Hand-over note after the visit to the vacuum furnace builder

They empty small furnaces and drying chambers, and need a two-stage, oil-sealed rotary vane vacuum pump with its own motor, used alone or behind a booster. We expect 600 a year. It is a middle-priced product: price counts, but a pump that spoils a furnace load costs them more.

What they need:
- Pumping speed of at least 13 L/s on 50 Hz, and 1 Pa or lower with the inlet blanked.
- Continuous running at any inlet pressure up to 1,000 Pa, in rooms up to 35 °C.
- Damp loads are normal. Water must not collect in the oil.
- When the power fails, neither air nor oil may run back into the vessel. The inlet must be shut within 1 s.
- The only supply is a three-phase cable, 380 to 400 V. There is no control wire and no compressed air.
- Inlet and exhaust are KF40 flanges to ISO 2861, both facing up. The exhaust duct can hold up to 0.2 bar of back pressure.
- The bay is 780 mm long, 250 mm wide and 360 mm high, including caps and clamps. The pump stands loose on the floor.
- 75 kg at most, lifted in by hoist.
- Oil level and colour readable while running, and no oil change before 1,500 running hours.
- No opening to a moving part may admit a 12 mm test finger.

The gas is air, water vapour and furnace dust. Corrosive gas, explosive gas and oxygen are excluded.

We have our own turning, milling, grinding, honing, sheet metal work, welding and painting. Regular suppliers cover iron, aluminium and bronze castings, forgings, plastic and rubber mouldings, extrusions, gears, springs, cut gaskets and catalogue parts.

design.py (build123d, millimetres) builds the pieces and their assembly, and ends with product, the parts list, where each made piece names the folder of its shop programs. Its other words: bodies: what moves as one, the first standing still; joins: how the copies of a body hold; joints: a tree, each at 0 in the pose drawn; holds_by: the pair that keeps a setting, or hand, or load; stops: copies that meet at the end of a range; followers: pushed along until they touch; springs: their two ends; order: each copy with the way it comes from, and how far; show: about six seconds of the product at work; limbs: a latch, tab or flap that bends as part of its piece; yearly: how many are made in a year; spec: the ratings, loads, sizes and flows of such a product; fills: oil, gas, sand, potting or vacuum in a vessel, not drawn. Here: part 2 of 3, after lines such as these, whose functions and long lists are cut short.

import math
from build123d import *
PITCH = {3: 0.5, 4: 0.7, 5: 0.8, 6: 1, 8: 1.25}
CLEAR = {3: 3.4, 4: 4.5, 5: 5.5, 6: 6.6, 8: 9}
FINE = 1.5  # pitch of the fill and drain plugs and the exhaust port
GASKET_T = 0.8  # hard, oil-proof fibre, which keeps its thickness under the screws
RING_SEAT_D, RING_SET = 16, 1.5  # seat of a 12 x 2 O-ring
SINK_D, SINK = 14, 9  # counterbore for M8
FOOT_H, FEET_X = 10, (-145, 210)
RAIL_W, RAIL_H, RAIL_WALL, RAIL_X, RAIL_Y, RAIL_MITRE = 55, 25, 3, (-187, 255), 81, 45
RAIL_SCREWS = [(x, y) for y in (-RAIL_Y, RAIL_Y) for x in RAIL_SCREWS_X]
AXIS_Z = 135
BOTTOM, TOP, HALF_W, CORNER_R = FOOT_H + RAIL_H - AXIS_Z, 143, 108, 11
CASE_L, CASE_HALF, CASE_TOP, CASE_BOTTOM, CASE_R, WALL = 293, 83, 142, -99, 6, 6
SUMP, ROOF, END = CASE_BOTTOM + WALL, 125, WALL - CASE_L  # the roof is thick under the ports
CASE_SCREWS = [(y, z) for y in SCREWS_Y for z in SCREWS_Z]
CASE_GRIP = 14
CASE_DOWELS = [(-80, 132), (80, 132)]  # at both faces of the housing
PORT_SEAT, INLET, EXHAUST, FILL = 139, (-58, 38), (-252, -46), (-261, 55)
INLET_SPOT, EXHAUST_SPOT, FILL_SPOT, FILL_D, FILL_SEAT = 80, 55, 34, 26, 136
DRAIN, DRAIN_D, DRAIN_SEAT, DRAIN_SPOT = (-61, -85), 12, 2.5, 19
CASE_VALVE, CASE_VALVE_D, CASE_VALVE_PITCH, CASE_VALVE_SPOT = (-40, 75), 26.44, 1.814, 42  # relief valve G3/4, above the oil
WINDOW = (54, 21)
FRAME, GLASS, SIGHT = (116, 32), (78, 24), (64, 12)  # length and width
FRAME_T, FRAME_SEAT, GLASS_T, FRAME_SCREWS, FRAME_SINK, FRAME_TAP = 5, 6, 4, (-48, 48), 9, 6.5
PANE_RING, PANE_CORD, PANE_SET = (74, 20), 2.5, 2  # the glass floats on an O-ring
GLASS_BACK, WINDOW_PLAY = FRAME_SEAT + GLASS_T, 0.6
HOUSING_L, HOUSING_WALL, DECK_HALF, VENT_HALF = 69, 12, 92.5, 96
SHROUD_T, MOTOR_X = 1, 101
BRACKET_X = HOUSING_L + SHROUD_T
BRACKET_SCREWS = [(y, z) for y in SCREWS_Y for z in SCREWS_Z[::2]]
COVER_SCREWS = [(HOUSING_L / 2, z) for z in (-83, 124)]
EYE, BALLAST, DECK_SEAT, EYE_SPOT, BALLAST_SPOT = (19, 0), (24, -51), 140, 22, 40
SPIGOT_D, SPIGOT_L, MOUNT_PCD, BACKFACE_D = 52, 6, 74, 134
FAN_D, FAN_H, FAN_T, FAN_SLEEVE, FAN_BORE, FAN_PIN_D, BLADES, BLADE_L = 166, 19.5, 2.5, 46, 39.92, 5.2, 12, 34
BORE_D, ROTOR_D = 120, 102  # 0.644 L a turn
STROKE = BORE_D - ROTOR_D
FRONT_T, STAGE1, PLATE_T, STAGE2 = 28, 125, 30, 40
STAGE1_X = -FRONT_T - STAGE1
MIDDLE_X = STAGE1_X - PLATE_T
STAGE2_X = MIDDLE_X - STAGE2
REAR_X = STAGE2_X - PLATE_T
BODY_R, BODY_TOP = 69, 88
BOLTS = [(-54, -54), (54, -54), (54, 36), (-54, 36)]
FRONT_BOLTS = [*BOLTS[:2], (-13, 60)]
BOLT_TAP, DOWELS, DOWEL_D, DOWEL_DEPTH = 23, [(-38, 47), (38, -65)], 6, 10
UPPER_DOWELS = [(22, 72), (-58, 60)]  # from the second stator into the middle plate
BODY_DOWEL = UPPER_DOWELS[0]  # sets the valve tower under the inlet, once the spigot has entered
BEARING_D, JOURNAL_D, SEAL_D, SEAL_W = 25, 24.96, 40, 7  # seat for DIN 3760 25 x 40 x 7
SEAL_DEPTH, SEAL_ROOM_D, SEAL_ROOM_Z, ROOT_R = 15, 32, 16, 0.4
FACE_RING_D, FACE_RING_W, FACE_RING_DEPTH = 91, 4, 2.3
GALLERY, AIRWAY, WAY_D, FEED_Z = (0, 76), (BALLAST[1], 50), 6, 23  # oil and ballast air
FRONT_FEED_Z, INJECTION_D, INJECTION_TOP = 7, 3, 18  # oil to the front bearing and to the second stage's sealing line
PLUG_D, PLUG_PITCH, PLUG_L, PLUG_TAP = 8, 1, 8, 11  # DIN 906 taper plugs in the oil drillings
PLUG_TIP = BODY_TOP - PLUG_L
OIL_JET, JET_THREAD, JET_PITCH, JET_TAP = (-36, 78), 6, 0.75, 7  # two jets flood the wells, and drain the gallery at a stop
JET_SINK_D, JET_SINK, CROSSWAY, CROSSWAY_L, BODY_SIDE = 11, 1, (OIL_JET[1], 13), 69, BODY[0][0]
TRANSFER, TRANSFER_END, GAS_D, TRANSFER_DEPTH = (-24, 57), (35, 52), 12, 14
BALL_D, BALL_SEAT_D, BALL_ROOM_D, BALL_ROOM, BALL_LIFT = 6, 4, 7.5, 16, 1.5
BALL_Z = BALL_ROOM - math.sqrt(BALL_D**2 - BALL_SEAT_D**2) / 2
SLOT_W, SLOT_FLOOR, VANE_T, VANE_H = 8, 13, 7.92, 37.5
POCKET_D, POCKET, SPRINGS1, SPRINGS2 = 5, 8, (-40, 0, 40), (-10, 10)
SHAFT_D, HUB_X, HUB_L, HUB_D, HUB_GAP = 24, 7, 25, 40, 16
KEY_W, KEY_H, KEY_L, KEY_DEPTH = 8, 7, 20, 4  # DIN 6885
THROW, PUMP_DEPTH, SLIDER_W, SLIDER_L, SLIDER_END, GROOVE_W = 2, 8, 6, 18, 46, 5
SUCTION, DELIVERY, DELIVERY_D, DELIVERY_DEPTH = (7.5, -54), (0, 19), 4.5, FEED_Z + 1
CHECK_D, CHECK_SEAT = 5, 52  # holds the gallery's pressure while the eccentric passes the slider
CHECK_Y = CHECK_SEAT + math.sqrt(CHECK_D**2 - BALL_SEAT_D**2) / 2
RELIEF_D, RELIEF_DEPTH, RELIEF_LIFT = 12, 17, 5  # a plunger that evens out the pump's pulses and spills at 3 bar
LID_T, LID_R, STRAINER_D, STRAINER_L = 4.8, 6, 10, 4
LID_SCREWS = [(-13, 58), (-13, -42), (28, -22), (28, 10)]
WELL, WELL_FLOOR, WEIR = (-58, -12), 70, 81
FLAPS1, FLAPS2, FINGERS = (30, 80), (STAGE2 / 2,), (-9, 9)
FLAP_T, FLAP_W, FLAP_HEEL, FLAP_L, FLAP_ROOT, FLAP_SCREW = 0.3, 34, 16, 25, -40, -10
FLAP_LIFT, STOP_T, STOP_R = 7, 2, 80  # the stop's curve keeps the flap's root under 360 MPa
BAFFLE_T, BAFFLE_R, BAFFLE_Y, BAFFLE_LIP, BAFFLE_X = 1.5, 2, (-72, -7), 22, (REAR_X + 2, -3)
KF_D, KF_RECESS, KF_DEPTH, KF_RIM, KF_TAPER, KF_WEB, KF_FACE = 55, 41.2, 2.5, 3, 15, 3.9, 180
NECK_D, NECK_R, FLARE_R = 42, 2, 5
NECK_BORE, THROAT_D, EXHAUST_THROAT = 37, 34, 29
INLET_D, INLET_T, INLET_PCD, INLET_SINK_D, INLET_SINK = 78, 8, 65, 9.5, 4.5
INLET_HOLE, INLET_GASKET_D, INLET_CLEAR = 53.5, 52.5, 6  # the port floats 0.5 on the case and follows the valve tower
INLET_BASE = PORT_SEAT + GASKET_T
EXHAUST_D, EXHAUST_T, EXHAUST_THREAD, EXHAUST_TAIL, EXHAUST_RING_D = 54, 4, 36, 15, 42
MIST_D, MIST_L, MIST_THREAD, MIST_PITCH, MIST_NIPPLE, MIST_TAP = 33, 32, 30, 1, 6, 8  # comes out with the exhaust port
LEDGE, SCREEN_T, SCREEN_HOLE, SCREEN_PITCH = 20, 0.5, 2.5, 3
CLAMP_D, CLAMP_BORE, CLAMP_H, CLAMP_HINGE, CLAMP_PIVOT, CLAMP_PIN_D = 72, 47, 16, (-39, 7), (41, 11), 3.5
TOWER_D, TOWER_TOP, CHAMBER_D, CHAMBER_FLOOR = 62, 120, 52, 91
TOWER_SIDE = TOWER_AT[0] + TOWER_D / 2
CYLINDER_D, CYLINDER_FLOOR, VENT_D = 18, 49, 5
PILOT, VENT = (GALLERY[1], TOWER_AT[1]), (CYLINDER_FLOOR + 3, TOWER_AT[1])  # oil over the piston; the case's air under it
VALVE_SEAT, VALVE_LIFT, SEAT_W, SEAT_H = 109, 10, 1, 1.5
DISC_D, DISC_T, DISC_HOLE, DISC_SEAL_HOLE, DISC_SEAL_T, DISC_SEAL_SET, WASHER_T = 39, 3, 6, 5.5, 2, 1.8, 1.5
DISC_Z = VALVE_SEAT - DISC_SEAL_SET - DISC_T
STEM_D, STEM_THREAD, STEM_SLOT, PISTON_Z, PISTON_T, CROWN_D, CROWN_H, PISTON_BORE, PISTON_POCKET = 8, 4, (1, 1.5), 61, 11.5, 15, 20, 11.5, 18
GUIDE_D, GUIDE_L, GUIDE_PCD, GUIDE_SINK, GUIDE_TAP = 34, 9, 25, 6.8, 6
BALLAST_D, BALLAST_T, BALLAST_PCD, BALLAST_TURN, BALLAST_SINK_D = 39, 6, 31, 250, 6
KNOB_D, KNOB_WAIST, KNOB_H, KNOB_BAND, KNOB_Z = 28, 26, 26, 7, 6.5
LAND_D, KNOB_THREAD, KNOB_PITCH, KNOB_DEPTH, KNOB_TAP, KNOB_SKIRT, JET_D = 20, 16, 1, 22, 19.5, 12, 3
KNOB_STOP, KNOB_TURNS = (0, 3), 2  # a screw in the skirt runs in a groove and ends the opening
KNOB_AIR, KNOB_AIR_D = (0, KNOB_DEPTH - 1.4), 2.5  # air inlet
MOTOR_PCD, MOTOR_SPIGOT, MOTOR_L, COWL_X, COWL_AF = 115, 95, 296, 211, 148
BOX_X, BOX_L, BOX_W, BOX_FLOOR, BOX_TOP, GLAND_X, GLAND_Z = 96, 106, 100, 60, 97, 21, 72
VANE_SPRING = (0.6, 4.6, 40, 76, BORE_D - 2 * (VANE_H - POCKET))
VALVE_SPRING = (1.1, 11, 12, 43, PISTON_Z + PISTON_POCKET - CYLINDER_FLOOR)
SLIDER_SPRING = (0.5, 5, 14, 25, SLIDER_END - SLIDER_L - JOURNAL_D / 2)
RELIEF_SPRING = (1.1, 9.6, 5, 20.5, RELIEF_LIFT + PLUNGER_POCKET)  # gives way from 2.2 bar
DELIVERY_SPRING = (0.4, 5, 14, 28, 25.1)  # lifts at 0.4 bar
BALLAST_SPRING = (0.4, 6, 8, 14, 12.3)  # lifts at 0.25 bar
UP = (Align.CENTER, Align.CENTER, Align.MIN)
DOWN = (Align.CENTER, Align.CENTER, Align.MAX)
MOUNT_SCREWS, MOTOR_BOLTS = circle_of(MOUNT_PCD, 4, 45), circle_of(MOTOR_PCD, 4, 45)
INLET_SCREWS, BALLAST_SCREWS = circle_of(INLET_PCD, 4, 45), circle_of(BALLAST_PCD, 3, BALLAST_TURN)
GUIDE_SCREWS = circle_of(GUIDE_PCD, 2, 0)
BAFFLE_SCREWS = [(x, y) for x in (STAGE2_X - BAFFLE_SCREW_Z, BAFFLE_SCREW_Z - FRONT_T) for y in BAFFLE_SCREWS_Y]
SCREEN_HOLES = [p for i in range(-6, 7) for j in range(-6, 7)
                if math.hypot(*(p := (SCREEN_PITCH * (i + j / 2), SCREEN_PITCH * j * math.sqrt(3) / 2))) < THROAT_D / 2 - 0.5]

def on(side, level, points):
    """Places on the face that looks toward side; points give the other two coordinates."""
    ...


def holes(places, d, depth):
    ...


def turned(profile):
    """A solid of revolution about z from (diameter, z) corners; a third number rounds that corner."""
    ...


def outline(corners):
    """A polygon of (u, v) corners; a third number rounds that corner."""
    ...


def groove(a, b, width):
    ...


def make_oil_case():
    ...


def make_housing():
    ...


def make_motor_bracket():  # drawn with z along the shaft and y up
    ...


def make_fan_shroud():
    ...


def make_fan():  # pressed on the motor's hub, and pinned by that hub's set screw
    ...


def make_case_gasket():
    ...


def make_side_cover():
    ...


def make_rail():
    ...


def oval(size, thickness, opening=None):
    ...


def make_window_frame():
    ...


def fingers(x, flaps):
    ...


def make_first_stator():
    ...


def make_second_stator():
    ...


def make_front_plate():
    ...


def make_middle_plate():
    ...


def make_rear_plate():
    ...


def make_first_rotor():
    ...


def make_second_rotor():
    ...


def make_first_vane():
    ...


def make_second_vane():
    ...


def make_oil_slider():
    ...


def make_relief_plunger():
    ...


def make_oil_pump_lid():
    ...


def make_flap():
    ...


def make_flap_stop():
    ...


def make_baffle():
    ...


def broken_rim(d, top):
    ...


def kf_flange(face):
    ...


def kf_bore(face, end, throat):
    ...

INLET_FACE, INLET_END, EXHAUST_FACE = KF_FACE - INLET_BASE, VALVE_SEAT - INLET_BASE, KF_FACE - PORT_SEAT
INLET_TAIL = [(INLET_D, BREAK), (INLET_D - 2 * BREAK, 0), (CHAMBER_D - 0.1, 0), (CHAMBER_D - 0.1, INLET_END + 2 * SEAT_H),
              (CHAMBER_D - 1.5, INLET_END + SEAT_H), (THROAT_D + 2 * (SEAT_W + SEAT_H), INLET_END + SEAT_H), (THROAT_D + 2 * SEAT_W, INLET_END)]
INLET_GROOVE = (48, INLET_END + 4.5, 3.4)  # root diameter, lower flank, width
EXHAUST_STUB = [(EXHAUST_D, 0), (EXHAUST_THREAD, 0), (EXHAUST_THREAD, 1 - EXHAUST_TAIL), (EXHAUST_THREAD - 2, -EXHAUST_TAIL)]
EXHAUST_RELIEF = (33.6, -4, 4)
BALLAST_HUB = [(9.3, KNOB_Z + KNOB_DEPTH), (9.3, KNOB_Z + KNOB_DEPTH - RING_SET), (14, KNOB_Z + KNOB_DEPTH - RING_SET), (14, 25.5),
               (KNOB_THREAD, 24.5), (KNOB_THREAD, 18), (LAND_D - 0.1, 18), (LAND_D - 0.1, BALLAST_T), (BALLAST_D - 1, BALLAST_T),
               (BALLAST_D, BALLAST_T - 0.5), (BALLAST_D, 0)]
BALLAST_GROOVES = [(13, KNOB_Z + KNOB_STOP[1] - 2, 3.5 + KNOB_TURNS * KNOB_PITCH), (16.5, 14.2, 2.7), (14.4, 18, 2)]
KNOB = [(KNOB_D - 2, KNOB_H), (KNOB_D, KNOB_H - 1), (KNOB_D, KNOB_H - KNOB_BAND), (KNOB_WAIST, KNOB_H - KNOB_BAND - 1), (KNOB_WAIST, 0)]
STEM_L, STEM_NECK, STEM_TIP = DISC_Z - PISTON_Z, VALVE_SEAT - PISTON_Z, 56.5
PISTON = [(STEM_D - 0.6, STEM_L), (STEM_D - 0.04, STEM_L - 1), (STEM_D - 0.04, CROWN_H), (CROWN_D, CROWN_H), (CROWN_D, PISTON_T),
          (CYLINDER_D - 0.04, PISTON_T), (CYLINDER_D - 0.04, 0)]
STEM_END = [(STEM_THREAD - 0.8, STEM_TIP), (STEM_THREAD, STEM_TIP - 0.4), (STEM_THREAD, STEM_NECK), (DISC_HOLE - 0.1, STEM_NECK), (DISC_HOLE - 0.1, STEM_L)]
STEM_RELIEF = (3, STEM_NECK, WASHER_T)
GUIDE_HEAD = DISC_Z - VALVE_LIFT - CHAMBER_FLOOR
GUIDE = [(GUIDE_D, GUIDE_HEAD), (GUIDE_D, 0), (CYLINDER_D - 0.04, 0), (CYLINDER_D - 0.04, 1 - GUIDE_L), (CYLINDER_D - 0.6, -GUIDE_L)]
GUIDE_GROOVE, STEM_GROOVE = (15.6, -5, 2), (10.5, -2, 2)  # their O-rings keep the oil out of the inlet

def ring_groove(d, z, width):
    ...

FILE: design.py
def make_inlet_port():
    with BuildPart() as port:
        add(turned([*kf_flange(INLET_FACE), (NECK_D, INLET_T, NECK_R), *broken_rim(INLET_D, INLET_T), *INLET_TAIL,
                    *kf_bore(INLET_FACE, INLET_END, THROAT_D)[::-1]]))
        ring_groove(*INLET_GROOVE)
        holes(on("+Z", INLET_T, INLET_SCREWS), INLET_CLEAR, INLET_T)
        holes(on("+Z", INLET_T, INLET_SCREWS), INLET_SINK_D, INLET_SINK)
    return port.part


def make_exhaust_port():
    with BuildPart() as port:
        add(turned([*kf_flange(EXHAUST_FACE), (NECK_D, EXHAUST_T, FLARE_R), *broken_rim(EXHAUST_D, EXHAUST_T), *EXHAUST_STUB,
                    *kf_bore(EXHAUST_FACE, -EXHAUST_TAIL, EXHAUST_THROAT)[::-1]]))
        ring_groove(*EXHAUST_RELIEF)
        holes(on("-Z", -EXHAUST_TAIL, [(0, 0)]), MIST_THREAD, MIST_TAP)
    return port.part


def make_inlet_gasket():
    with BuildPart() as gasket:
        add(tube(INLET_D, INLET_GASKET_D, GASKET_T))
        holes(on("-Z", 0, INLET_SCREWS), CLEAR[5], GASKET_T)
    return gasket.part


def make_inlet_screen():
    with BuildPart() as screen:
        Cylinder(NECK_BORE / 2 - 0.2, SCREEN_T, align=UP)
        with BuildSketch(), Locations(*SCREEN_HOLES):
            RegularPolygon(SCREEN_HOLE / 2, 6, major_radius=False, rotation=30)
        extrude(amount=SCREEN_T, mode=Mode.SUBTRACT)
    return screen.part


def make_valve_piston():
    with BuildPart() as piston:
        add(turned([(0, STEM_TIP), *STEM_END, *PISTON, (0, 0)]))
        ring_groove(*STEM_RELIEF)
        holes(on("-Z", 0, [(0, 0)]), PISTON_BORE, PISTON_POCKET)
        with Locations((0, 0, STEM_TIP)):  # a screwdriver holds it against the nut
            Box(STEM_D, *STEM_SLOT, align=DOWN, mode=Mode.SUBTRACT)
    return piston.part


def make_valve_guide():
    with BuildPart() as guide:
        add(turned([(STEM_D, GUIDE_HEAD), *GUIDE, (STEM_D, -GUIDE_L)]))
        ring_groove(*GUIDE_GROOVE)
        d, z, width = STEM_GROOVE
        holes(on("-Z", z, [(0, 0)]), d, width)
        with Locations(*on("+Z", GUIDE_HEAD, GUIDE_SCREWS)):
            CounterSinkHole(CLEAR[3] / 2, GUIDE_SINK / 2, counter_sink_angle=90)
    return guide.part


def make_valve_disc():
    return tube(DISC_D, DISC_HOLE, DISC_T)


def make_disc_seal():  # clamped on the disc by a wide washer that seats on the stem's shoulder
    return tube(DISC_D, DISC_SEAL_HOLE, DISC_SEAL_T)


def make_ballast_body():
    with BuildPart() as body:
        add(turned([(JET_D, KNOB_Z + KNOB_DEPTH), *BALLAST_HUB, (JET_D, 0)]))
        for sizes in BALLAST_GROOVES:
            ring_groove(*sizes)
        holes(on("+Z", BALLAST_T, BALLAST_SCREWS), CLEAR[3], BALLAST_T)
        holes(on("+Z", BALLAST_T, BALLAST_SCREWS), BALLAST_SINK_D, BALLAST_T / 2)
    return body.part


def make_ballast_knob():  # its knurled upper band is drawn plain
    with BuildPart() as knob:
        add(turned([(0, KNOB_H), *KNOB, (0, 0)]))
        for d, depth in [(LAND_D, KNOB_SKIRT), (KNOB_THREAD, KNOB_TAP), (KNOB_THREAD - KNOB_PITCH, KNOB_DEPTH)]:
            holes(on("-Z", 0, [(0, 0)]), d, depth)
        chamfer(knob.faces().sort_by(Axis.Z)[0].inner_wires()[0].edges(), 0.6)
        holes(on("+Y", KNOB_D / 2, [KNOB_AIR]), KNOB_AIR_D, KNOB_D / 2)
        holes(on("+Y", KNOB_D / 2, [KNOB_STOP]), 3, KNOB_D / 2)
    return knob.part


def make_spring(wire, outer, coils, free, fitted):
    return tube(outer, outer - 2 * wire, fitted)


# ---- Bought parts

def tube(outer, inner, length):
    return turned([(inner, 0), (outer, 0), (outer, length), (inner, length)])


def hexagon(flats, z, height):
    with BuildPart() as bar:
        with BuildSketch(Plane.XY.offset(z)):
            RegularPolygon(flats / 2, 6, major_radius=False)
        extrude(amount=height)
    return bar.part


def socketed(profile, flats, depth):
    with BuildPart() as screw:
        add(turned(profile))
        add(hexagon(flats, profile[-1][1], -depth), mode=Mode.SUBTRACT)
    return screw.part


def make_cap_screw(d, length):
    head, flats = {3: (5.5, 2.5), 4: (7, 3), 5: (8.5, 4), 8: (13, 6)}[d]
    return socketed([(0, -length), (d, -length), (d, 0), (head, 0), (head, 0.9 * d), (head - 0.2 * d, d), (0, d)], flats, 0.55 * d)


def make_set_screw(d, length):
    return socketed([(0, -length), (d, -length), (d, 0), (0, 0)], d / 2, 0.4 * d)


def make_button_screw(d, length):
    head, height = 1.9 * d, 0.55 * d
    return socketed([(0, -length), (d, -length), (d, 0), (head, 0), (head, d / 8), (1.35 * d, height, d / 2), (0, height)], (d + 1) / 2, 0.375 * d)


def make_sunk_screw(d, length):
    return socketed([(0, -length), (d, -length), (d, -0.62 * d), (2.24 * d, 0), (0, 0)], (d + 1) / 2, 0.45 * d)


def make_motor_bolt():
    with BuildPart() as bolt:
        Cylinder(4, 25, align=DOWN)
        add(hexagon(13, 0, 5.3))
    return bolt.part


def make_lock_nut(d):
    flats, height, collar = {4: (7, 3.2, 6.6), 6: (10, 5.2, 9.4)}[d]
    with BuildPart() as nut:
        add(hexagon(flats, 0, height))
        Cylinder(collar / 2, d + 1, align=UP)
        Cylinder(d / 2, d + 1, align=UP, mode=Mode.SUBTRACT)
    return nut.part


def make_oil_jet():
    with BuildPart() as jet:
        add(turned([(0, -4.5), (JET_THREAD, -4.5), (JET_THREAD, 2.5), (4.2, 3.5), (0, 3.5)]))
        add(hexagon(7, 0, 2.5))
        add(turned([(0, -4.5), (3, -4.5), (3, 1.3), (0.9, 2.4), (0.9, 3.5), (0, 3.5)]), mode=Mode.SUBTRACT)
    return jet.part


def make_plug(d, length, collar, height, flats):  # DIN 908
    return socketed([(0, -length), (d, -length), (d, 0), (collar, 0), (collar, height - 0.5), (collar - 1, height), (0, height)], flats, 7)


def make_case_valve():  # drawn shut; its vents blow along the wall
    with BuildPart() as valve:
        add(turned([(0, 2), (18, 2), (18, -14), (CASE_VALVE_D, -14), (CASE_VALVE_D, 0), (30, 0), (30, 50), (0, 50)]))
        add(hexagon(32, 0, 12))
        with Locations((0, 0, 28)), PolarLocations(0, 3, angular_range=180):
            Box(60, 4, 14, mode=Mode.SUBTRACT)
    return valve.part


def make_pin(d, length):
    return turned([(0, 0), (0.8 * d, 0), (d, d / 10), (d, length - d / 10), (0.8 * d, length), (0, length)])


def make_o_ring(bore, cord):
    return Torus((bore + cord) / 2, cord / 2)


def make_window_seal():
    path = SlotOverall(*[size + WINDOW_PLAY - PANE_CORD for size in PANE_RING]).wire()
    with BuildPart() as seal:
        with BuildSketch(Plane(path @ 0, z_dir=path % 0)):
            Circle(PANE_CORD / 2)
        sweep(path=path)
    return seal.part


def make_shaft_seal():
    return turned([(28, 0), (SEAL_D, 0), (SEAL_D, SEAL_W), (36, SEAL_W), (36, 2), (29.5, 2), (29.5, 6.6), (28, 6.6), (JOURNAL_D, 5), (28, 2)])


def make_eye_bolt():  # DIN 580
    with BuildPart() as eye:
        add(turned([(0, -13), (8, -13), (8, 0), (20, 0), (20, 3), (5, 6), (0, 6)]))
        with Locations(Location((0, 0, 18), (90, 0, 0))):
            Torus(14, 4)
    return eye.part


def mesh_cup(profile, z, height):
    with BuildPart() as cup:
        add(turned(profile))
        with Locations((0, 0, z)), PolarLocations(0, 6, angular_range=180):
            Box(60, 2.5, height, mode=Mode.SUBTRACT)
    return cup.part


def make_mist_collector():
    return mesh_cup([(0, -MIST_L), (MIST_D, -MIST_L), (MIST_D, 0), (MIST_THREAD, 0), (MIST_THREAD, MIST_NIPPLE), (26, MIST_NIPPLE),
                     (26, 2 - MIST_L), (0, 2 - MIST_L)], -MIST_L / 2, MIST_L - 4)


def make_oil_strainer():
    return mesh_cup([(7, -STRAINER_L), (STRAINER_D, -STRAINER_L), (STRAINER_D, 0), (22, 0), (22, 14), (0, 14), (0, 13), (19, 13), (19, 3), (7, 3)], 8, 8)


def jaws(count, start, inner, z, height, play):
    half = math.tan(math.radians(15 - play)) * HUB_D
    with BuildPart() as ring:
        with BuildSketch(Plane.XY.offset(z)):
            with PolarLocations(0, count, start):
                Polygon((0, 0), (HUB_D, -half), (HUB_D, half), align=None)
            Circle(HUB_D / 2, mode=Mode.INTERSECT)
            Circle(inner, mode=Mode.SUBTRACT)
        extrude(amount=height)
    return ring.part


def make_coupling_hub():
    with BuildPart() as hub:
        add(tube(HUB_D, SHAFT_D, HUB_L))
        Box(SHAFT_D / 2 + 3.3, KEY_W, HUB_L, align=(Align.MIN, Align.CENTER, Align.MIN), mode=Mode.SUBTRACT)
        add(jaws(3, 30, 13, HUB_L, HUB_GAP - 2, 0.1))
        holes(on("+X", HUB_D / 2, [(0, HUB_L / 2)]), 5, 6)
    return hub.part


def make_coupling_spider():
    with BuildPart() as spider:
        add(jaws(6, 0, 10, 0, HUB_GAP - 4, 0))
        add(tube(25.4, 18, HUB_GAP - 4))
    return spider.part


def make_centring_ring():
    return turned([(39, -4), (41, -4), (41, -KF_WEB / 2), (42, -KF_WEB / 2), (42, KF_WEB / 2), (41, KF_WEB / 2), (41, 4), (39, 4)])


def make_port_cap():
    rise = (KF_D - 45) / 2 * math.tan(math.radians(KF_TAPER))
    return turned([(0, KF_DEPTH), (KF_RECESS, KF_DEPTH), (KF_RECESS, 0), (KF_D, 0), (KF_D, KF_RIM), (45, KF_RIM + rise), (45, 6), (41, 6), (39, 4.5), (0, 4.5)])


def make_clamp_half():
    flank = lambda d: KF_WEB / 2 + KF_RIM + (KF_D - d) / 2 * math.tan(math.radians(KF_TAPER))
    with BuildPart() as half:
        with BuildSketch():
            Circle(CLAMP_D / 2)
            groove(CLAMP_HINGE, (-26, 12), 11)
            with Locations((CLAMP_PIVOT[0] - 6, CLAMP_PIVOT[1])):
                RectangleRounded(24, 11, 2)
            add(outline([(-50, 1), (0, 1), (24, 3), (32, 5.5), (50, 5.5), (50, -50), (-50, -50)]), mode=Mode.SUBTRACT)
            Circle(CLAMP_BORE / 2, mode=Mode.SUBTRACT)
        extrude(amount=CLAMP_H / 2, both=True)
        with Locations((0, 0), (-1.2, -1.2), (1.2, -1.2)):  # the groove is eased toward both ends
            add(turned([(40, -flank(40)), (59, -flank(59)), (59, flank(59)), (40, flank(40))]), mode=Mode.SUBTRACT)
        for x, gap in [(CLAMP_HINGE[0] - 4, 3.2), (CLAMP_PIVOT[0] + 4, 5.4)]:  # forks for link and bolt
            with Locations((x, 0)):
                Box(20, 50, gap, mode=Mode.SUBTRACT)
        holes(on("+Z", CLAMP_H / 2, [CLAMP_HINGE, CLAMP_PIVOT]), CLAMP_PIN_D + 0.1, CLAMP_H)
    return half.part


def make_clamp_link():
    with BuildPart() as link:
        with BuildSketch():
            SlotCenterToCenter(2 * CLAMP_HINGE[1], 10, rotation=90)
        extrude(amount=1.5, both=True)
        with GridLocations(1, 2 * CLAMP_HINGE[1], 1, 2):
            Hole(CLAMP_PIN_D / 2)
    return link.part


def make_clamp_bolt():
    with BuildPart() as bolt:
        Cylinder(4.5, 5.2)
        Cylinder(CLAMP_PIN_D / 2, CLAMP_H)
        Cylinder(2.5, 40, rotation=(90, 0, 0), align=UP)
    return bolt.part


def make_wing_nut():
    with BuildPart() as nut:
        with BuildSketch(Plane.XZ):
            add(outline([(3, 4), (5, 4), (13, 14, 3), (14, 23, 2), (7, 23, 2), (3, 11)]))
            mirror(about=Plane.YZ)
        extrude(amount=1.75, both=True)
        Cone(6.5, 5, 12, align=UP)
        Cylinder(2.5, 30, align=UP, mode=Mode.SUBTRACT)
    return nut.part


def octagon(flats, corner):
    with BuildSketch() as shape:
        Rectangle(flats, flats)
        chamfer(shape.vertices(), corner)
    return shape.sketch


def make_motor_frame():
    with BuildPart() as fin:
        with BuildSketch():
            add(outline([(44, -70), (200, -70, 9), (200, 70, 9), (44, 70)]))
        extrude(amount=1.5, both=True)
    with BuildPart() as frame:
        add(turned([(0, -3), (MOTOR_SPIGOT, -3), (MOTOR_SPIGOT, 0), (140, 0), (140, 15), (100, 15), (100, 24), (118, 24), (118, 200),
                    (126, 200), (126, 222), (90, 232), (0, 232)]), rotation=(0, 90, 0))
        with BuildSketch(Plane.YZ.offset(26)):  # drive-end shield
            add(octagon(140, 25))
        extrude(amount=18)
        with Locations(*[Rot(turn, 0, 0) * Pos(0, 0, k * pitch) for turn, pitch in [(0, 14.5), (90, 14)] for k in range(-3, 4)]):
            add(fin.part)
        with BuildSketch(Plane.YZ.offset(192)), PolarLocations(68, 4, 45):  # lugs of the rear shield
            SlotOverall(27, 13)
        extrude(amount=28)
        with BuildSketch(Plane.XZ), Locations((123, 0)), GridLocations(66, 76, 2, 2):  # pads for feet
            SlotOverall(21, 9, rotation=90)
        extrude(amount=69, both=True)
        with Locations(Plane.XZ.offset(71)), Locations((124, 0)):  # rating plate and its rivets
            Box(86, 30, 14, align=DOWN)
            with GridLocations(79, 23, 2, 2):
                Cylinder(2, 1, align=UP)
        with BuildSketch(Plane.XY.offset(50)), Locations((BOX_X, 0)):  # terminal box
            RectangleRounded(BOX_L, BOX_W, 4)
        extrude(amount=BOX_TOP - 50)
        with Locations((BOX_X, 0, BOX_FLOOR)):  # its room
            Box(BOX_L - 20, BOX_W - 20, BOX_TOP, align=UP, mode=Mode.SUBTRACT)
        holes(on("-Y", -BOX_W / 2, [(BOX_X - GLAND_X, GLAND_Z)]), 20, 3)
        holes(on("-Y", -BOX_W / 2, [(BOX_X + GLAND_X, GLAND_Z)]), 20, 12)
        holes(on("-X", 0, MOTOR_BOLTS), 8, 15)
        holes(on("-X", -3, [(0, 0)]), SHAFT_D + 0.1, MOTOR_L)
    return frame.part


def make_motor_box_lid():
    with BuildPart() as lid:
        with BuildSketch(Plane.XY.offset(3)) as foot:
            Rectangle(BOX_L - 2, BOX_W - 2)
            chamfer(foot.vertices(), 16)
        with BuildSketch(Plane.XY.offset(18)) as crown:
            Rectangle(BOX_L - 24, BOX_W - 26)
            chamfer(crown.vertices(), 7)
        loft()
        with BuildSketch():
            RectangleRounded(BOX_L + 1, BOX_W + 1, 4)
        extrude(amount=3)
        with Locations((0, 0, 3)), GridLocations(BOX_L - 10, BOX_W - 10, 2, 2):
            add(socketed([(0, 0), (7, 0), (7, 2.5, 1.5), (0, 2.5)], 2.5, 1.5))
    return lid.part


def make_motor_terminals():  # U, V, W, star point and earth, for the installer's cable
    with BuildPart() as board:
        Box(56, 36, 12, align=UP)
        with GridLocations(18, 18, 3, 2):
            Cylinder(2, 26, align=UP)
            add(hexagon(7, 12, 3.2))
        with Locations((31, 0)):
            Cylinder(4, 10, align=UP)
    return board.part


def make_motor_gland():
    with BuildPart() as gland:
        add(turned([(11, -9), (20, -9), (20, 18), (23, 18), (23, 26, 5), (11, 26)]))
        add(hexagon(25, 0, 6))
        add(hexagon(24, 9, 10))
    return gland.part


def make_motor_cowl():
    length = MOTOR_L - COWL_X
    with BuildPart() as cowl:
        for wall, mode in [(0, Mode.ADD), (1.5, Mode.SUBTRACT)]:
            with BuildSketch():
                add(octagon(COWL_AF - 2 * wall, 30 - wall / 2))
            extrude(amount=39 - wall, mode=mode)
            add(turned([(0, 30), (146 - 2 * wall, 30), (140 - 2 * wall, length - wall, 14 - wall), (0, length - wall)]), mode=mode)
        with Locations(*[(x, y, length) for x in range(-44, 45, 11) for y in range(-44, 45, 11) if math.hypot(x, y) < 50]):
            Box(8, 8, 4, mode=Mode.SUBTRACT)  # grille
    return cowl.part


def make_motor_shaft():
    with BuildPart() as shaft:
        add(turned([(0, -50), (SHAFT_D - 2, -50), (SHAFT_D, -49), (SHAFT_D, 232.2), (36, 232.2), (36, 280), (0, 280)]))
        with Locations((SHAFT_D / 2 - KEY_DEPTH + KEY_H / 2, 0, -25)):
            Box(KEY_H, KEY_W, 40)
        with Locations((0, 0, 266)), PolarLocations(38, 7):  # fan
            Box(46, 3, 28)
    return shaft.part


# ---- Places

SHAFT = Pos(0, 0, AXIS_Z)
CASE = Pos(-GASKET_T, 0, AXIS_Z)
MOTOR = Pos(MOTOR_X, 0, AXIS_Z)
CHECK = SHAFT * Pos(REAR_X + FEED_Z, 0)
KNOB_AT = SHAFT * Pos(*BALLAST, DECK_SEAT)
PANE = CASE * Plane((-CASE_L, *WINDOW), x_dir=(0, 0, 1), z_dir=(-1, 0, 0)).location
JOINTS = [CASE * Pos(*at, KF_FACE + KF_WEB / 2) for at in (INLET, EXHAUST)]
STAGES = [(STAGE1_X + STAGE1 / 2, SPRINGS1), (STAGE2_X + STAGE2 / 2, SPRINGS2)]
SPRINGS_X = [x + step for x, steps in STAGES for step in steps]
UPPER_VANE, LOWER_VANE = ROTOR_D / 2 - VANE_H, VANE_H - ROTOR_D / 2 - STROKE
VANES = [Pos(0, UPPER_VANE), Pos(0, LOWER_VANE) * Rot(0, 0, 180)]
FLAPS = [SHAFT * Pos(x + z, FLAP_ROOT, WELL_FLOOR) * Rot(0, 0, 90) for x, flaps in [(STAGE1_X, FLAPS1), (STAGE2_X, FLAPS2)] for z in flaps]


def along(x):
    """A place on the shaft: z toward the motor, y up."""
    return SHAFT * Plane.YZ.offset(x).location


def inlet(z):
    return CASE * Pos(*INLET, z)


HUBS = [along(HUB_X), along(HUB_X + 2 * HUB_L + HUB_GAP) * Rot(180, 0, 0)]
PINNED = [(-FRONT_T, DOWELS), (STAGE1_X, DOWELS), (MIDDLE_X, UPPER_DOWELS), (STAGE2_X, DOWELS), (0, CASE_DOWELS), (BRACKET_X, CASE_DOWELS)]
FEEDS = [(x, 0) for x in (FRONT_FEED_Z - FRONT_T, MIDDLE_X + FEED_Z, STAGE2_X + STAGE2 / 2, REAR_X + FEED_Z)]
PLUGS = on("+Z", BODY_TOP, FEEDS) + on("-Y", BODY_SIDE, [(MIDDLE_X + CROSSWAY[1], CROSSWAY[0])])

if __name__ == "__main__":
    rail, cover, flap, flap_stop = make_rail(), make_side_cover(), make_flap(), make_flap_stop()
    first_vane, second_vane, clamp_half, hub = make_first_vane(), make_second_vane(), make_clamp_half(), make_coupling_hub()
    foot = turned([(0, 0), (22, 0), (25, FOOT_H), (6, FOOT_H), (6, FOOT_H + 18), (0, FOOT_H + 18)])
    assembly = Compound(children=[
        SHAFT * make_housing(),  # Housing-1
        *[Pos(0, y, FOOT_H) * rail for y in (-RAIL_Y, RAIL_Y)],  # Rail
        *[Pos(x, y, 0) * foot for x in FEET_X for y in (-RAIL_Y, RAIL_Y)],  # Foot
        *[Pos(x, y, FOOT_H + RAIL_WALL) * make_lock_nut(6) for x in FEET_X for y in (-RAIL_Y, RAIL_Y)],  # Foot nut
        *[SHAFT * p * make_cap_screw(8, 20) for p in on("-Z", BOTTOM - RAIL_WALL, RAIL_SCREWS)],  # Rail screw
        *[SHAFT * Pos(COVER_SCREWS[0][0], 0) * Rot(0, 0, turn) * cover for turn in (0, 180)],  # Side cover
        *[SHAFT * p * make_button_screw(4, 8) for p in on("-Y", -HALF_W, COVER_SCREWS) + on("+Y", HALF_W, COVER_SCREWS)],  # Cover screw
        SHAFT * Pos(*EYE, DECK_SEAT) * make_eye_bolt(),  # Lifting eye-1

        along(-FRONT_T) * make_front_plate(),  # Front plate-1
        along(STAGE1_X) * make_first_stator(),  # First stator-1
        along(MIDDLE_X) * make_middle_plate(),  # Middle plate-1
        along(STAGE2_X) * make_second_stator(),  # Second stator-1
        along(REAR_X) * make_rear_plate(),  # Rear plate-1
        *[along(x - 8) * Pos(*p) * make_pin(DOWEL_D, 16) for x, points in PINNED for p in points],  # Dowel
        along(-4) * Pos(*BODY_DOWEL) * make_pin(DOWEL_D, 12),  # Body dowel-1
        *[along(-SINK) * Pos(*p) * make_cap_screw(8, 35) for p in FRONT_BOLTS],  # Front screw
        *[SHAFT * p * make_cap_screw(8, 120) for p in on("-X", REAR_X, BOLTS)],  # Stack screw
        *[SHAFT * p * make_cap_screw(8, 25) for p in on("+X", HOUSING_WALL, MOUNT_SCREWS)],  # Mount screw
        *[along(SPIGOT_L - SEAL_DEPTH + k * SEAL_W) * Rot(180, 0, 0) * make_shaft_seal() for k in (1, 2)],  # Shaft seal
        along(-FACE_RING_DEPTH / 2) * make_o_ring(88, 3),  # Body O-ring-1
        along(-RING_SET / 2) * Pos(*AIRWAY) * make_o_ring(12, 2),  # Airway O-ring-1

        along(STAGE1_X) * make_first_rotor(),  # First rotor-1
        along(STAGE2_X) * make_second_rotor(),  # Second rotor-1
        *[along(STAGES[0][0]) * p * first_vane for p in VANES],  # First vane
        *[along(STAGES[1][0]) * p * second_vane for p in VANES],  # Second vane
        *[SHAFT * Pos(x, 0, LOWER_VANE - POCKET) * make_spring(*VANE_SPRING) for x in SPRINGS_X],  # Vane spring
        *[SHAFT * Pos(x, 0, LOWER_VANE - POCKET) * make_pin(3, 55) for x in SPRINGS_X],  # Guide pin

        along(REAR_X + PUMP_DEPTH / 2) * Pos(JOURNAL_D / 2, 0) * make_oil_slider(),  # Oil slider-1
        along(REAR_X + PUMP_DEPTH / 2) * Pos(SLIDER_END, 0) * Rot(0, -90, 0) * make_spring(*SLIDER_SPRING),  # Slider spring-1
        along(REAR_X - LID_T) * make_oil_pump_lid(),  # Oil pump lid-1
        *[SHAFT * p * make_cap_screw(5, 12) for p in on("-X", REAR_X - LID_T, LID_SCREWS)],  # Lid screw
        SHAFT * on("-X", REAR_X - LID_T, [SUCTION])[0] * make_oil_strainer(),  # Oil strainer-1
        along(REAR_X + RELIEF_LIFT) * Pos(*GALLERY) * make_relief_plunger(),  # Relief plunger-1
        along(REAR_X) * Pos(*GALLERY) * make_spring(*RELIEF_SPRING),  # Relief spring-1
        along(MIDDLE_X + BALL_Z) * Pos(*AIRWAY) * Sphere(BALL_D / 2),  # Valve ball-1
        along(MIDDLE_X) * Pos(*AIRWAY) * make_spring(*BALLAST_SPRING),  # Ballast spring-1
        CHECK * Pos(0, 0, CHECK_Y) * Sphere(CHECK_D / 2),  # Delivery ball-1
        CHECK * Pos(0, 0, PLUG_TIP - DELIVERY_SPRING[4]) * make_spring(*DELIVERY_SPRING),  # Delivery spring-1
        *[SHAFT * p * make_set_screw(PLUG_D, PLUG_L) for p in PLUGS],  # Gallery plug
        along(STAGE1_X) * on("+X", TOWER_SIDE, [PILOT])[0] * make_set_screw(PLUG_D, PLUG_L),  # Pilot plug-1
        *[SHAFT * p * make_oil_jet() for p in on("+X", STAGE1_X - JET_SINK, [OIL_JET]) + on("-X", MIDDLE_X + JET_SINK, [OIL_JET])],  # Oil jet

        *[p * flap for p in FLAPS],  # Exhaust flap
        *[p * Pos(0, 0, FLAP_T) * flap_stop for p in FLAPS],  # Flap stop
        *[p * Pos(*at, FLAP_T + STOP_T) * make_cap_screw(4, 10) for p in FLAPS for at in fingers(FLAP_SCREW, [0])],  # Flap screw
        SHAFT * Pos(0, 0, BODY_TOP) * make_baffle(),  # Baffle-1
        *[SHAFT * Pos(*p, BODY_TOP + BAFFLE_T) * make_cap_screw(4, 10) for p in BAFFLE_SCREWS],  # Baffle screw

        inlet(CYLINDER_FLOOR) * make_spring(*VALVE_SPRING),  # Valve spring-1
        inlet(PISTON_Z) * make_valve_piston(),  # Valve piston-1
        inlet(CHAMBER_FLOOR) * Rot(0, 0, 90) * make_valve_guide(),  # Valve guide-1
        *[inlet(CHAMBER_FLOOR + GUIDE_HEAD) * Pos(z, x) * make_sunk_screw(3, 8) for x, z in GUIDE_SCREWS],  # Guide screw
        inlet(CHAMBER_FLOOR + GUIDE_GROOVE[1] + GUIDE_GROOVE[2] / 2) * make_o_ring(15, 1.5),  # Guide O-ring-1
        inlet(CHAMBER_FLOOR + STEM_GROOVE[1] + STEM_GROOVE[2] / 2) * make_o_ring(8, 1.5),  # Stem O-ring-1
        inlet(DISC_Z) * make_valve_disc(),  # Valve disc-1
        inlet(DISC_Z + DISC_T) * make_disc_seal(),  # Disc seal-1
        inlet(VALVE_SEAT) * tube(25, 4.3, WASHER_T),  # Disc washer-1
        inlet(VALVE_SEAT + WASHER_T) * make_lock_nut(STEM_THREAD),  # Disc nut-1

        along(-GASKET_T) * make_case_gasket(),  # Case gasket-1
        CASE * make_oil_case(),  # Oil case-1
        *[CASE * p * make_cap_screw(8, 30) for p in on("-X", -CASE_GRIP, CASE_SCREWS)],  # Case screw
        PANE * Pos(0, 0, -GLASS_BACK - PANE_SET / 2) * make_window_seal(),  # Window seal-1
        PANE * Pos(0, 0, -GLASS_BACK) * oval(GLASS, GLASS_T),  # Window glass-1
        PANE * Pos(0, 0, -FRAME_SEAT) * make_window_frame(),  # Window frame-1
        *[PANE * Pos(x, 0, FRAME_T - FRAME_SEAT) * make_sunk_screw(4, 10) for x in FRAME_SCREWS],  # Window screw
        CASE * Pos(*FILL, FILL_SEAT) * tube(31, 26.2, 2),  # Fill ring-1
        CASE * Pos(*FILL, FILL_SEAT + 2) * make_plug(FILL_D, 16, 31, 4, 12),  # Fill plug-1
        CASE * on("-X", DRAIN_SEAT - CASE_L, [DRAIN])[0] * tube(16, 12.2, 1.5),  # Drain ring-1
        CASE * on("-X", DRAIN_SEAT - CASE_L - 1.5, [DRAIN])[0] * make_plug(DRAIN_D, 12, 17, 3, 6),  # Drain plug-1
        CASE * on("-X", DRAIN_SEAT - CASE_L, [CASE_VALVE])[0] * tube(32, 27, 2),  # Case valve ring-1
        CASE * on("-X", DRAIN_SEAT - CASE_L - 2, [CASE_VALVE])[0] * make_case_valve(),  # Case valve-1

        inlet(PORT_SEAT) * make_inlet_gasket(),  # Inlet gasket-1
        inlet(INLET_BASE) * make_inlet_port(),  # Inlet port-1
        inlet(INLET_BASE + INLET_GROOVE[1] + INLET_GROOVE[2] / 2) * make_o_ring(48, 2.5),  # Inlet O-ring-1
        *[inlet(INLET_BASE + INLET_T - INLET_SINK) * Pos(*p) * make_cap_screw(5, 12) for p in INLET_SCREWS],  # Inlet screw
        inlet(KF_FACE - LEDGE) * make_inlet_screen(),  # Inlet screen-1
        CASE * Pos(*EXHAUST, PORT_SEAT) * make_exhaust_port(),  # Exhaust port-1
        CASE * Pos(*EXHAUST, PORT_SEAT - RING_SET / 2) * make_o_ring(38, 2),  # Exhaust O-ring-1
        CASE * Pos(*EXHAUST, PORT_SEAT - EXHAUST_TAIL) * make_mist_collector(),  # Mist collector-1
        *[p * make_centring_ring() for p in JOINTS],  # Centring ring
        *[p * make_o_ring(42, 5) for p in JOINTS],  # Centring seal
        *[p * Pos(0, 0, KF_WEB / 2) * make_port_cap() for p in JOINTS],  # Port cap
        *[p * Rot(turn, 0, 0) * clamp_half for p in JOINTS for turn in (0, 180)],  # Clamp half
        *[p * Pos(CLAMP_HINGE[0], 0) * make_clamp_link() for p in JOINTS],  # Clamp link
        *[p * Rot(turn, 0, 0) * Pos(*CLAMP_HINGE) * Cylinder(CLAMP_PIN_D / 2, CLAMP_H) for p in JOINTS for turn in (0, 180)],  # Clamp pin
        *[p * Pos(*CLAMP_PIVOT) * make_clamp_bolt() for p in JOINTS],  # Clamp bolt
        *[p * Pos(CLAMP_PIVOT[0], -CLAMP_PIVOT[1] - 5.5) * Rot(90, 0, -10) * make_wing_nut() for p in JOINTS],  # Wing nut

        KNOB_AT * Pos(0, 0, -RING_SET / 2) * make_o_ring(12, 2),  # Airway O-ring-2
        KNOB_AT * make_ballast_body(),  # Ballast body-1
        *[KNOB_AT * Pos(*p, BALLAST_T / 2) * make_cap_screw(3, 8) for p in BALLAST_SCREWS],  # Ballast screw
        KNOB_AT * Pos(0, 0, BALLAST_GROOVES[1][1] + BALLAST_GROOVES[1][2] / 2) * make_o_ring(16, 2),  # Knob O-ring-1
        KNOB_AT * Pos(0, 0, KNOB_Z + KNOB_DEPTH - RING_SET / 2) * make_o_ring(9, 2),  # Seat O-ring-1
        KNOB_AT * Pos(0, 0, KNOB_Z) * make_ballast_knob(),  # Ballast knob-1
        KNOB_AT * Pos(0, 0, KNOB_Z) * on("+Y", KNOB_WAIST / 2, [KNOB_STOP])[0] * make_button_screw(3, 6),  # Stop screw-1

        SHAFT * Pos(HUB_X + HUB_L / 2, SHAFT_D / 2 - KEY_DEPTH) * Rot(-90, 0, 0) * oval((KEY_L, KEY_W), KEY_H),  # Key-1
        *[p * hub for p in HUBS],  # Coupling hub
        HUBS[0] * on("+X", HUB_D / 2, [(0, HUB_L / 2)])[0] * make_set_screw(5, 5),  # Hub screw-1
        HUBS[1] * on("+X", FAN_SLEEVE / 2, [(0, HUB_L / 2)])[0] * make_set_screw(5, 8),  # Fan screw-1
        along(HUB_X + HUB_L + HUB_GAP) * make_fan(),  # Fan-1
        along(HUB_X + HUB_L + 2) * make_coupling_spider(),  # Coupling spider-1
        MOTOR * make_motor_frame(),  # Motor-1
        along(MOTOR_X) * make_motor_shaft(),  # Motor shaft-1
        along(MOTOR_X + COWL_X) * make_motor_cowl(),  # Motor cowl-1
        MOTOR * Pos(BOX_X, 0, BOX_FLOOR) * make_motor_terminals(),  # Motor terminals-1
        MOTOR * Pos(BOX_X, 0, BOX_TOP) * make_motor_box_lid(),  # Motor box lid-1
        MOTOR * on("-Y", -BOX_W / 2, [(BOX_X + GLAND_X, GLAND_Z)])[0] * make_motor_gland(),  # Motor gland-1
        *[MOTOR * p * make_motor_bolt() for p in on("-X", -HOUSING_WALL, MOTOR_BOLTS)],  # Motor bolt
        along(BRACKET_X) * make_motor_bracket(),  # Motor bracket-1
        along(HOUSING_L) * make_fan_shroud(),  # Fan shroud-1
        *[MOTOR * p * make_cap_screw(8, 40) for p in on("+X", -SINK, BRACKET_SCREWS)],  # Bracket screw
    ])


def copies(name, last, first=1):
    return [f"{name}-{k}" for k in range(first, last + 1)]


def point(place):
    return list(place.position)


def chamber(stage, side):
    """A point in a stage's suction (1) or compression (-1) room."""
    return point(along(STAGES[stage][0]) * Pos(side * (ROTOR_D / 2 + 4), 0))


def put(names, way=None, travel=40):
    step = {"put": [names] if isinstance(names, str) else names}
    return step | {"from": way, "travel": travel} if way else step


def made(folder, material, finish, **more):
    return {"folder": folder, "material": material, "finish": finish, **more}


def bought(name, material, finish, grams, *threads):
    return {"bought": name, "material": material, "finish": finish, "grams": grams, "threads": list(threads)}


def thread(male, d, pitch, start, end):
    return {"male": male, "d": d, "pitch": pitch, "from": start, "to": end}


def clamp_joints(k, place):
    """Slacken the nut, swing the bolt out, open the jaw, take the clamp away, lift the cap."""
    joints = [
        ("nut", "screw", f"bolt {k}", (CLAMP_PIVOT[0], -22), NEG_Y, 5760, {"pitch": PITCH[5], "comes_out": True}),
        ("bolt", "hinge", f"clamp {k}", CLAMP_PIVOT, Z, 190, {"holds_by": [f"Wing nut-{k}", f"Clamp half-{2 * k}"]}),
        ("jaw", "hinge", f"clamp {k}", (CLAMP_HINGE[0], -CLAMP_HINGE[1]), NEG_Z, 150, {"holds_by": [f"Wing nut-{k}", f"Clamp half-{2 * k}"]}),
        # the open clamp and the cap have no guide: a hand takes them away
        ("clamp", "slide", "frame", (0, 0), Y, OPENING["clamp"], {"comes_out": True}),
        ("cap", "slide", "frame", (0, 0), Z, OPENING["cap"], {"comes_out": True, "holds_by": "hand"})]
    return [{"name": f"{name} {k}", "type": kind, "on": base, "moves": f"{name} {k}", "at": point(place * Pos(*at)), "axis": axis, "range": [0, end],
             "after": {f"{before} {k}": OPENING[before] for before, *_ in joints[:n]}, **words}
            for n, (name, kind, base, at, axis, end, words) in enumerate(joints)]


OPENING = {"nut": 720, "bolt": 100, "jaw": 110, "clamp": 60, "cap": 50}
X, Y, Z, NEG_X, NEG_Y, NEG_Z = (1, 0, 0), (0, 1, 0), (0, 0, 1), (-1, 0, 0), (0, -1, 0), (0, 0, -1)
PAINT, SILVER = "#46525f paint", "#c6cad2 paint"
THE_MOTOR = "IEC induction motor 90L B14, square frame, 1.5 kW, 1420 rpm, 230/400 V"
THE_COUPLING = "jaw coupling 19, 40 x 66, bore 24, 17 N m"
THE_CLAMP = "KF40 swing-bolt clamp with link hinge, aluminium"
THE_RING = "KF40 centring ring, stainless, with FKM O-ring 42 x 5"
UNDER_FLAP = point(along(STAGES[1][0] + FINGERS[0]) * Pos(*TRANSFER))
OVER_FLAP = point(along(STAGES[1][0]) * Pos(TRANSFER[0], BODY_TOP - 8))
VANE_NAMES = copies("First vane", 2) + copies("Second vane", 2)
DOWEL_SEATS = ["First stator-1", "First stator-1", "Middle plate-1", "Second stator-1", "Housing-1", "Motor bracket-1"]

product = {
    "name": "Two-stage rotary vane vacuum pump",
    "yearly": 600,
    "pieces": {
        "Oil case": made("oil_case", "aluminium A356", PAINT,
                         threads=[thread(False, EXHAUST_THREAD, FINE, (*EXHAUST, PORT_SEAT - RING_SET), (*EXHAUST, ROOF))]),
        "Housing": made("housing", "aluminium A356", PAINT),
        "Motor bracket": made("motor_bracket", "aluminium A356", PAINT),
        "Fan shroud": made("fan_shroud", "galvanised steel DX51D", "zinc steel"),
        "Fan": made("fan", "PA6-GF30", "black plastic"),
        "Side cover": made("side_cover", "steel DC01", PAINT),
        "Rail": made("rail", "mild steel S235", "#1d2126 paint"),
        "Case gasket": made("case_gasket", "vulcanised fibre", "#c8d2dc plastic"),
        "Inlet gasket": made("inlet_gasket", "vulcanised fibre", "black plastic"),
        "Window frame": made("window_frame", "mild steel S235", PAINT),
        "Front plate": made("front_plate", "cast iron", "cast iron"),
        "First stator": made("first_stator", "cast iron", "cast iron"),
        "Middle plate": made("middle_plate", "cast iron", "cast iron"),
        "Second stator": made("second_stator", "cast iron", "cast iron"),
        "Rear plate": made("rear_plate", "cast iron", "cast iron"),
        "First rotor": made("first_rotor", "steel C45", "steel"),
        "Second rotor": made("second_rotor", "steel C45", "steel"),
        "First vane": made("first_vane", "phenolic laminate", "#7a4a26 plastic"),
        "Second vane": made("second_vane", "phenolic laminate", "#7a4a26 plastic"),
        "Oil slider": made("oil_slider", "phenolic laminate", "#7a4a26 plastic"),
        "Oil pump lid": made("oil_pump_lid", "mild steel S235", "steel"),
        "Relief plunger": made("relief_plunger", "stainless steel 303", "stainless"),
        "Exhaust flap": made("flap", "stainless spring steel 301", "stainless"),
        "Flap stop": made("flap_stop", "stainless steel 304", "stainless"),
        "Baffle": made("baffle", "stainless steel 304", "stainless"),
        "Inlet port": made("inlet_port", "aluminium 6061-T6", "aluminium"),
        "Exhaust port": made("exhaust_port", "aluminium 6061-T6", "aluminium",
                             threads=[thread(True, EXHAUST_THREAD, FINE, (0, 0, EXHAUST_RELIEF[1]), (0, 0, -EXHAUST_TAIL)),
                                      thread(False, MIST_THREAD, MIST_PITCH, (0, 0, -EXHAUST_TAIL), (0, 0, MIST_TAP - EXHAUST_TAIL))]),
        "Inlet screen": made("inlet_screen", "stainless steel 304", "stainless"),
        "Valve piston": made("valve_piston", "stainless steel 303", "stainless"),
        "Valve guide": made("valve_guide", "phosphor bronze", "bronze"),
        "Valve disc": made("valve_disc", "aluminium 6061-T6", "aluminium"),
        "Disc seal": made("disc_seal", "rubber FKM", "black rubber"),
        "Ballast body": made("ballast_body", "stainless steel 303", "stainless",
                             threads=[thread(True, KNOB_THREAD, KNOB_PITCH, (0, 0, 20), (0, 0, 24.5))]),
        "Ballast knob": made("ballast_knob", "aluminium 6061-T6", "aluminium",
                             threads=[thread(False, KNOB_THREAD, KNOB_PITCH, (0, 0, KNOB_SKIRT), (0, 0, KNOB_TAP))]),
        **{f"{name} spring": made(f"{name.lower()}_spring", "spring steel", "steel") for name in ("Vane", "Valve", "Slider", "Delivery", "Relief", "Ballast")},

        "Motor": bought(THE_MOTOR, "aluminium", SILVER, 13000, *[thread(False, 8, PITCH[8], (0, *p), (15, *p)) for p in MOTOR_BOLTS]),
        "Motor shaft": bought(THE_MOTOR, "steel C45", "steel", 1350),
        "Motor cowl": bought(THE_MOTOR, "mild steel", SILVER, 450),
        "Motor terminals": bought(THE_MOTOR, "bakelite", "black plastic", 50),
        "Motor box lid": bought(THE_MOTOR, "aluminium", SILVER, 180),
        "Motor gland": bought(THE_MOTOR, "PA6", "black plastic", 12),
        "Coupling hub": bought(THE_COUPLING, "steel", "steel", 180, thread(False, 5, PITCH[5], (HUB_D / 2, 0, HUB_L / 2), (15.3, 0, HUB_L / 2))),
        "Coupling spider": bought(THE_COUPLING, "polyurethane rubber", "red", 8),
        "Key": bought("parallel key DIN6885 A 8 x 7 x 20, steel C45", "steel C45", "steel", 8),
        "Shaft seal": bought("pressure-rated rotary shaft seal 25 x 40 x 7, 1 bar at 1400 rpm, FKM", "rubber FKM", "black rubber", 11),
        "Clamp half": bought(THE_CLAMP, "aluminium", "aluminium", 33),
        "Clamp link": bought(THE_CLAMP, "zinc steel", "zinc steel", 5),
        "Clamp pin": bought(THE_CLAMP, "zinc steel", "zinc steel", 1.2),
        "Clamp bolt": bought(THE_CLAMP, "zinc steel", "zinc steel", 9, thread(True, 5, PITCH[5], (0, -18, 0), (0, -40, 0))),
        "Wing nut": bought(THE_CLAMP, "zinc steel", "zinc steel", 12, thread(False, 5, PITCH[5], (0, 0, 0), (0, 0, 12))),
        "Centring ring": bought(THE_RING, "stainless steel 304", "stainless", 8),
        "Centring seal": bought(THE_RING, "rubber FKM", "black rubber", 5),
        "Port cap": bought("KF40 blank cap, plastic", "PP", "black plastic", 7),
        "Lifting eye": bought("eye bolt DIN580 M8, 140 kg, steel C15E, zinc-plated", "forged steel C15E", "zinc steel", 47,
                              thread(True, 8, PITCH[8], (0, 0, 0), (0, 0, -13))),
        "Fill plug": bought("screw plug DIN908 M26x1.5, steel, hexagon socket 12", "mild steel S235", "blackened steel", 78,
                            thread(True, FILL_D, FINE, (0, 0, -2), (0, 0, -16))),
        "Drain plug": bought("screw plug DIN908 M12x1.5, steel, hexagon socket 6", "mild steel S235", "blackened steel", 14,
                             thread(True, DRAIN_D, FINE, (0, 0, -1.5), (0, 0, -12))),
        "Fill ring": bought("flat sealing ring DIN 7603 26 x 31 x 2, copper, for M26", "copper", "copper", 4),
        "Drain ring": bought("flat sealing ring DIN 7603 12 x 16 x 1.5, copper, for M12", "copper", "copper", 1),
        "Case valve": bought("relief valve G3/4, brass, set to 0.6 bar, 60 m3/h of air at 0.7 bar, vents round its side", "brass", "brass", 300,
                             thread(True, CASE_VALVE_D, CASE_VALVE_PITCH, (0, 0, -2), (0, 0, -14))),
        "Case valve ring": bought("flat sealing ring DIN 7603 27 x 32 x 2, copper, for G3/4", "copper", "copper", 4),
        "Window glass": bought("oblong gauge glass 78 x 24 x 4, borosilicate", "glass", "clear", 16),
        "Window seal": bought("FKM O-ring of bore 50 and cord 2.5, laid oblong", "rubber FKM", "black rubber", 1.5),
        "Mist collector": bought("oil mist filter element 33 x 32, M30x1, knitted stainless mesh, with 0.3 bar bypass", "stainless steel 304", "stainless", 45,
                                 thread(True, MIST_THREAD, MIST_PITCH, (0, 0, 0), (0, 0, MIST_NIPPLE))),
        "Oil jet": bought("brass metering jet M6x0.75, 0.9 mm", "brass", "brass", 1.6, thread(True, JET_THREAD, JET_PITCH, (0, 0, 0), (0, 0, -4.5))),
        **{name: bought("taper screw plug DIN906 M8x1, steel, hexagon socket 4", "mild steel S235", "blackened steel", 2.5,
                        thread(True, PLUG_D, PLUG_PITCH, (0, 0, 0), (0, 0, -PLUG_L))) for name in ("Gallery plug", "Pilot plug")},
        "Oil strainer": bought("suction strainer 22 x 14, M10x1, stainless mesh", "stainless steel 304", "stainless", 15,
                               thread(True, STRAINER_D, 1, (0, 0, 0), (0, 0, -STRAINER_L))),
        "Foot": bought("stud-mounted rubber pad 25 x 10, M6 x 18, 28 kg", "rubber", "black rubber", 16,
                       thread(True, 6, PITCH[6], (0, 0, FOOT_H), (0, 0, FOOT_H + 18))),
        **{name: {"bought": f"ISO4762 {size}", "finish": "blackened steel"} for name, size in {
            "Rail screw": "M8x20", "Front screw": "M8x35", "Stack screw": "M8x120", "Mount screw": "M8x25", "Case screw": "M8x30", "Bracket screw": "M8x40",
            "Lid screw": "M5x12", "Inlet screw": "M5x12", "Flap screw": "M4x10", "Baffle screw": "M4x10", "Ballast screw": "M3x8"}.items()},
        **{f"{name} O-ring": {"bought": f"ORING {size}", "material": "rubber FKM"} for name, size in {
            "Body": "88x3", "Airway": "12x2", "Guide": "15x1.5", "Stem": "8x1.5", "Inlet": "48x2.5", "Exhaust": "38x2", "Knob": "16x2", "Seat": "9x2"}.items()},
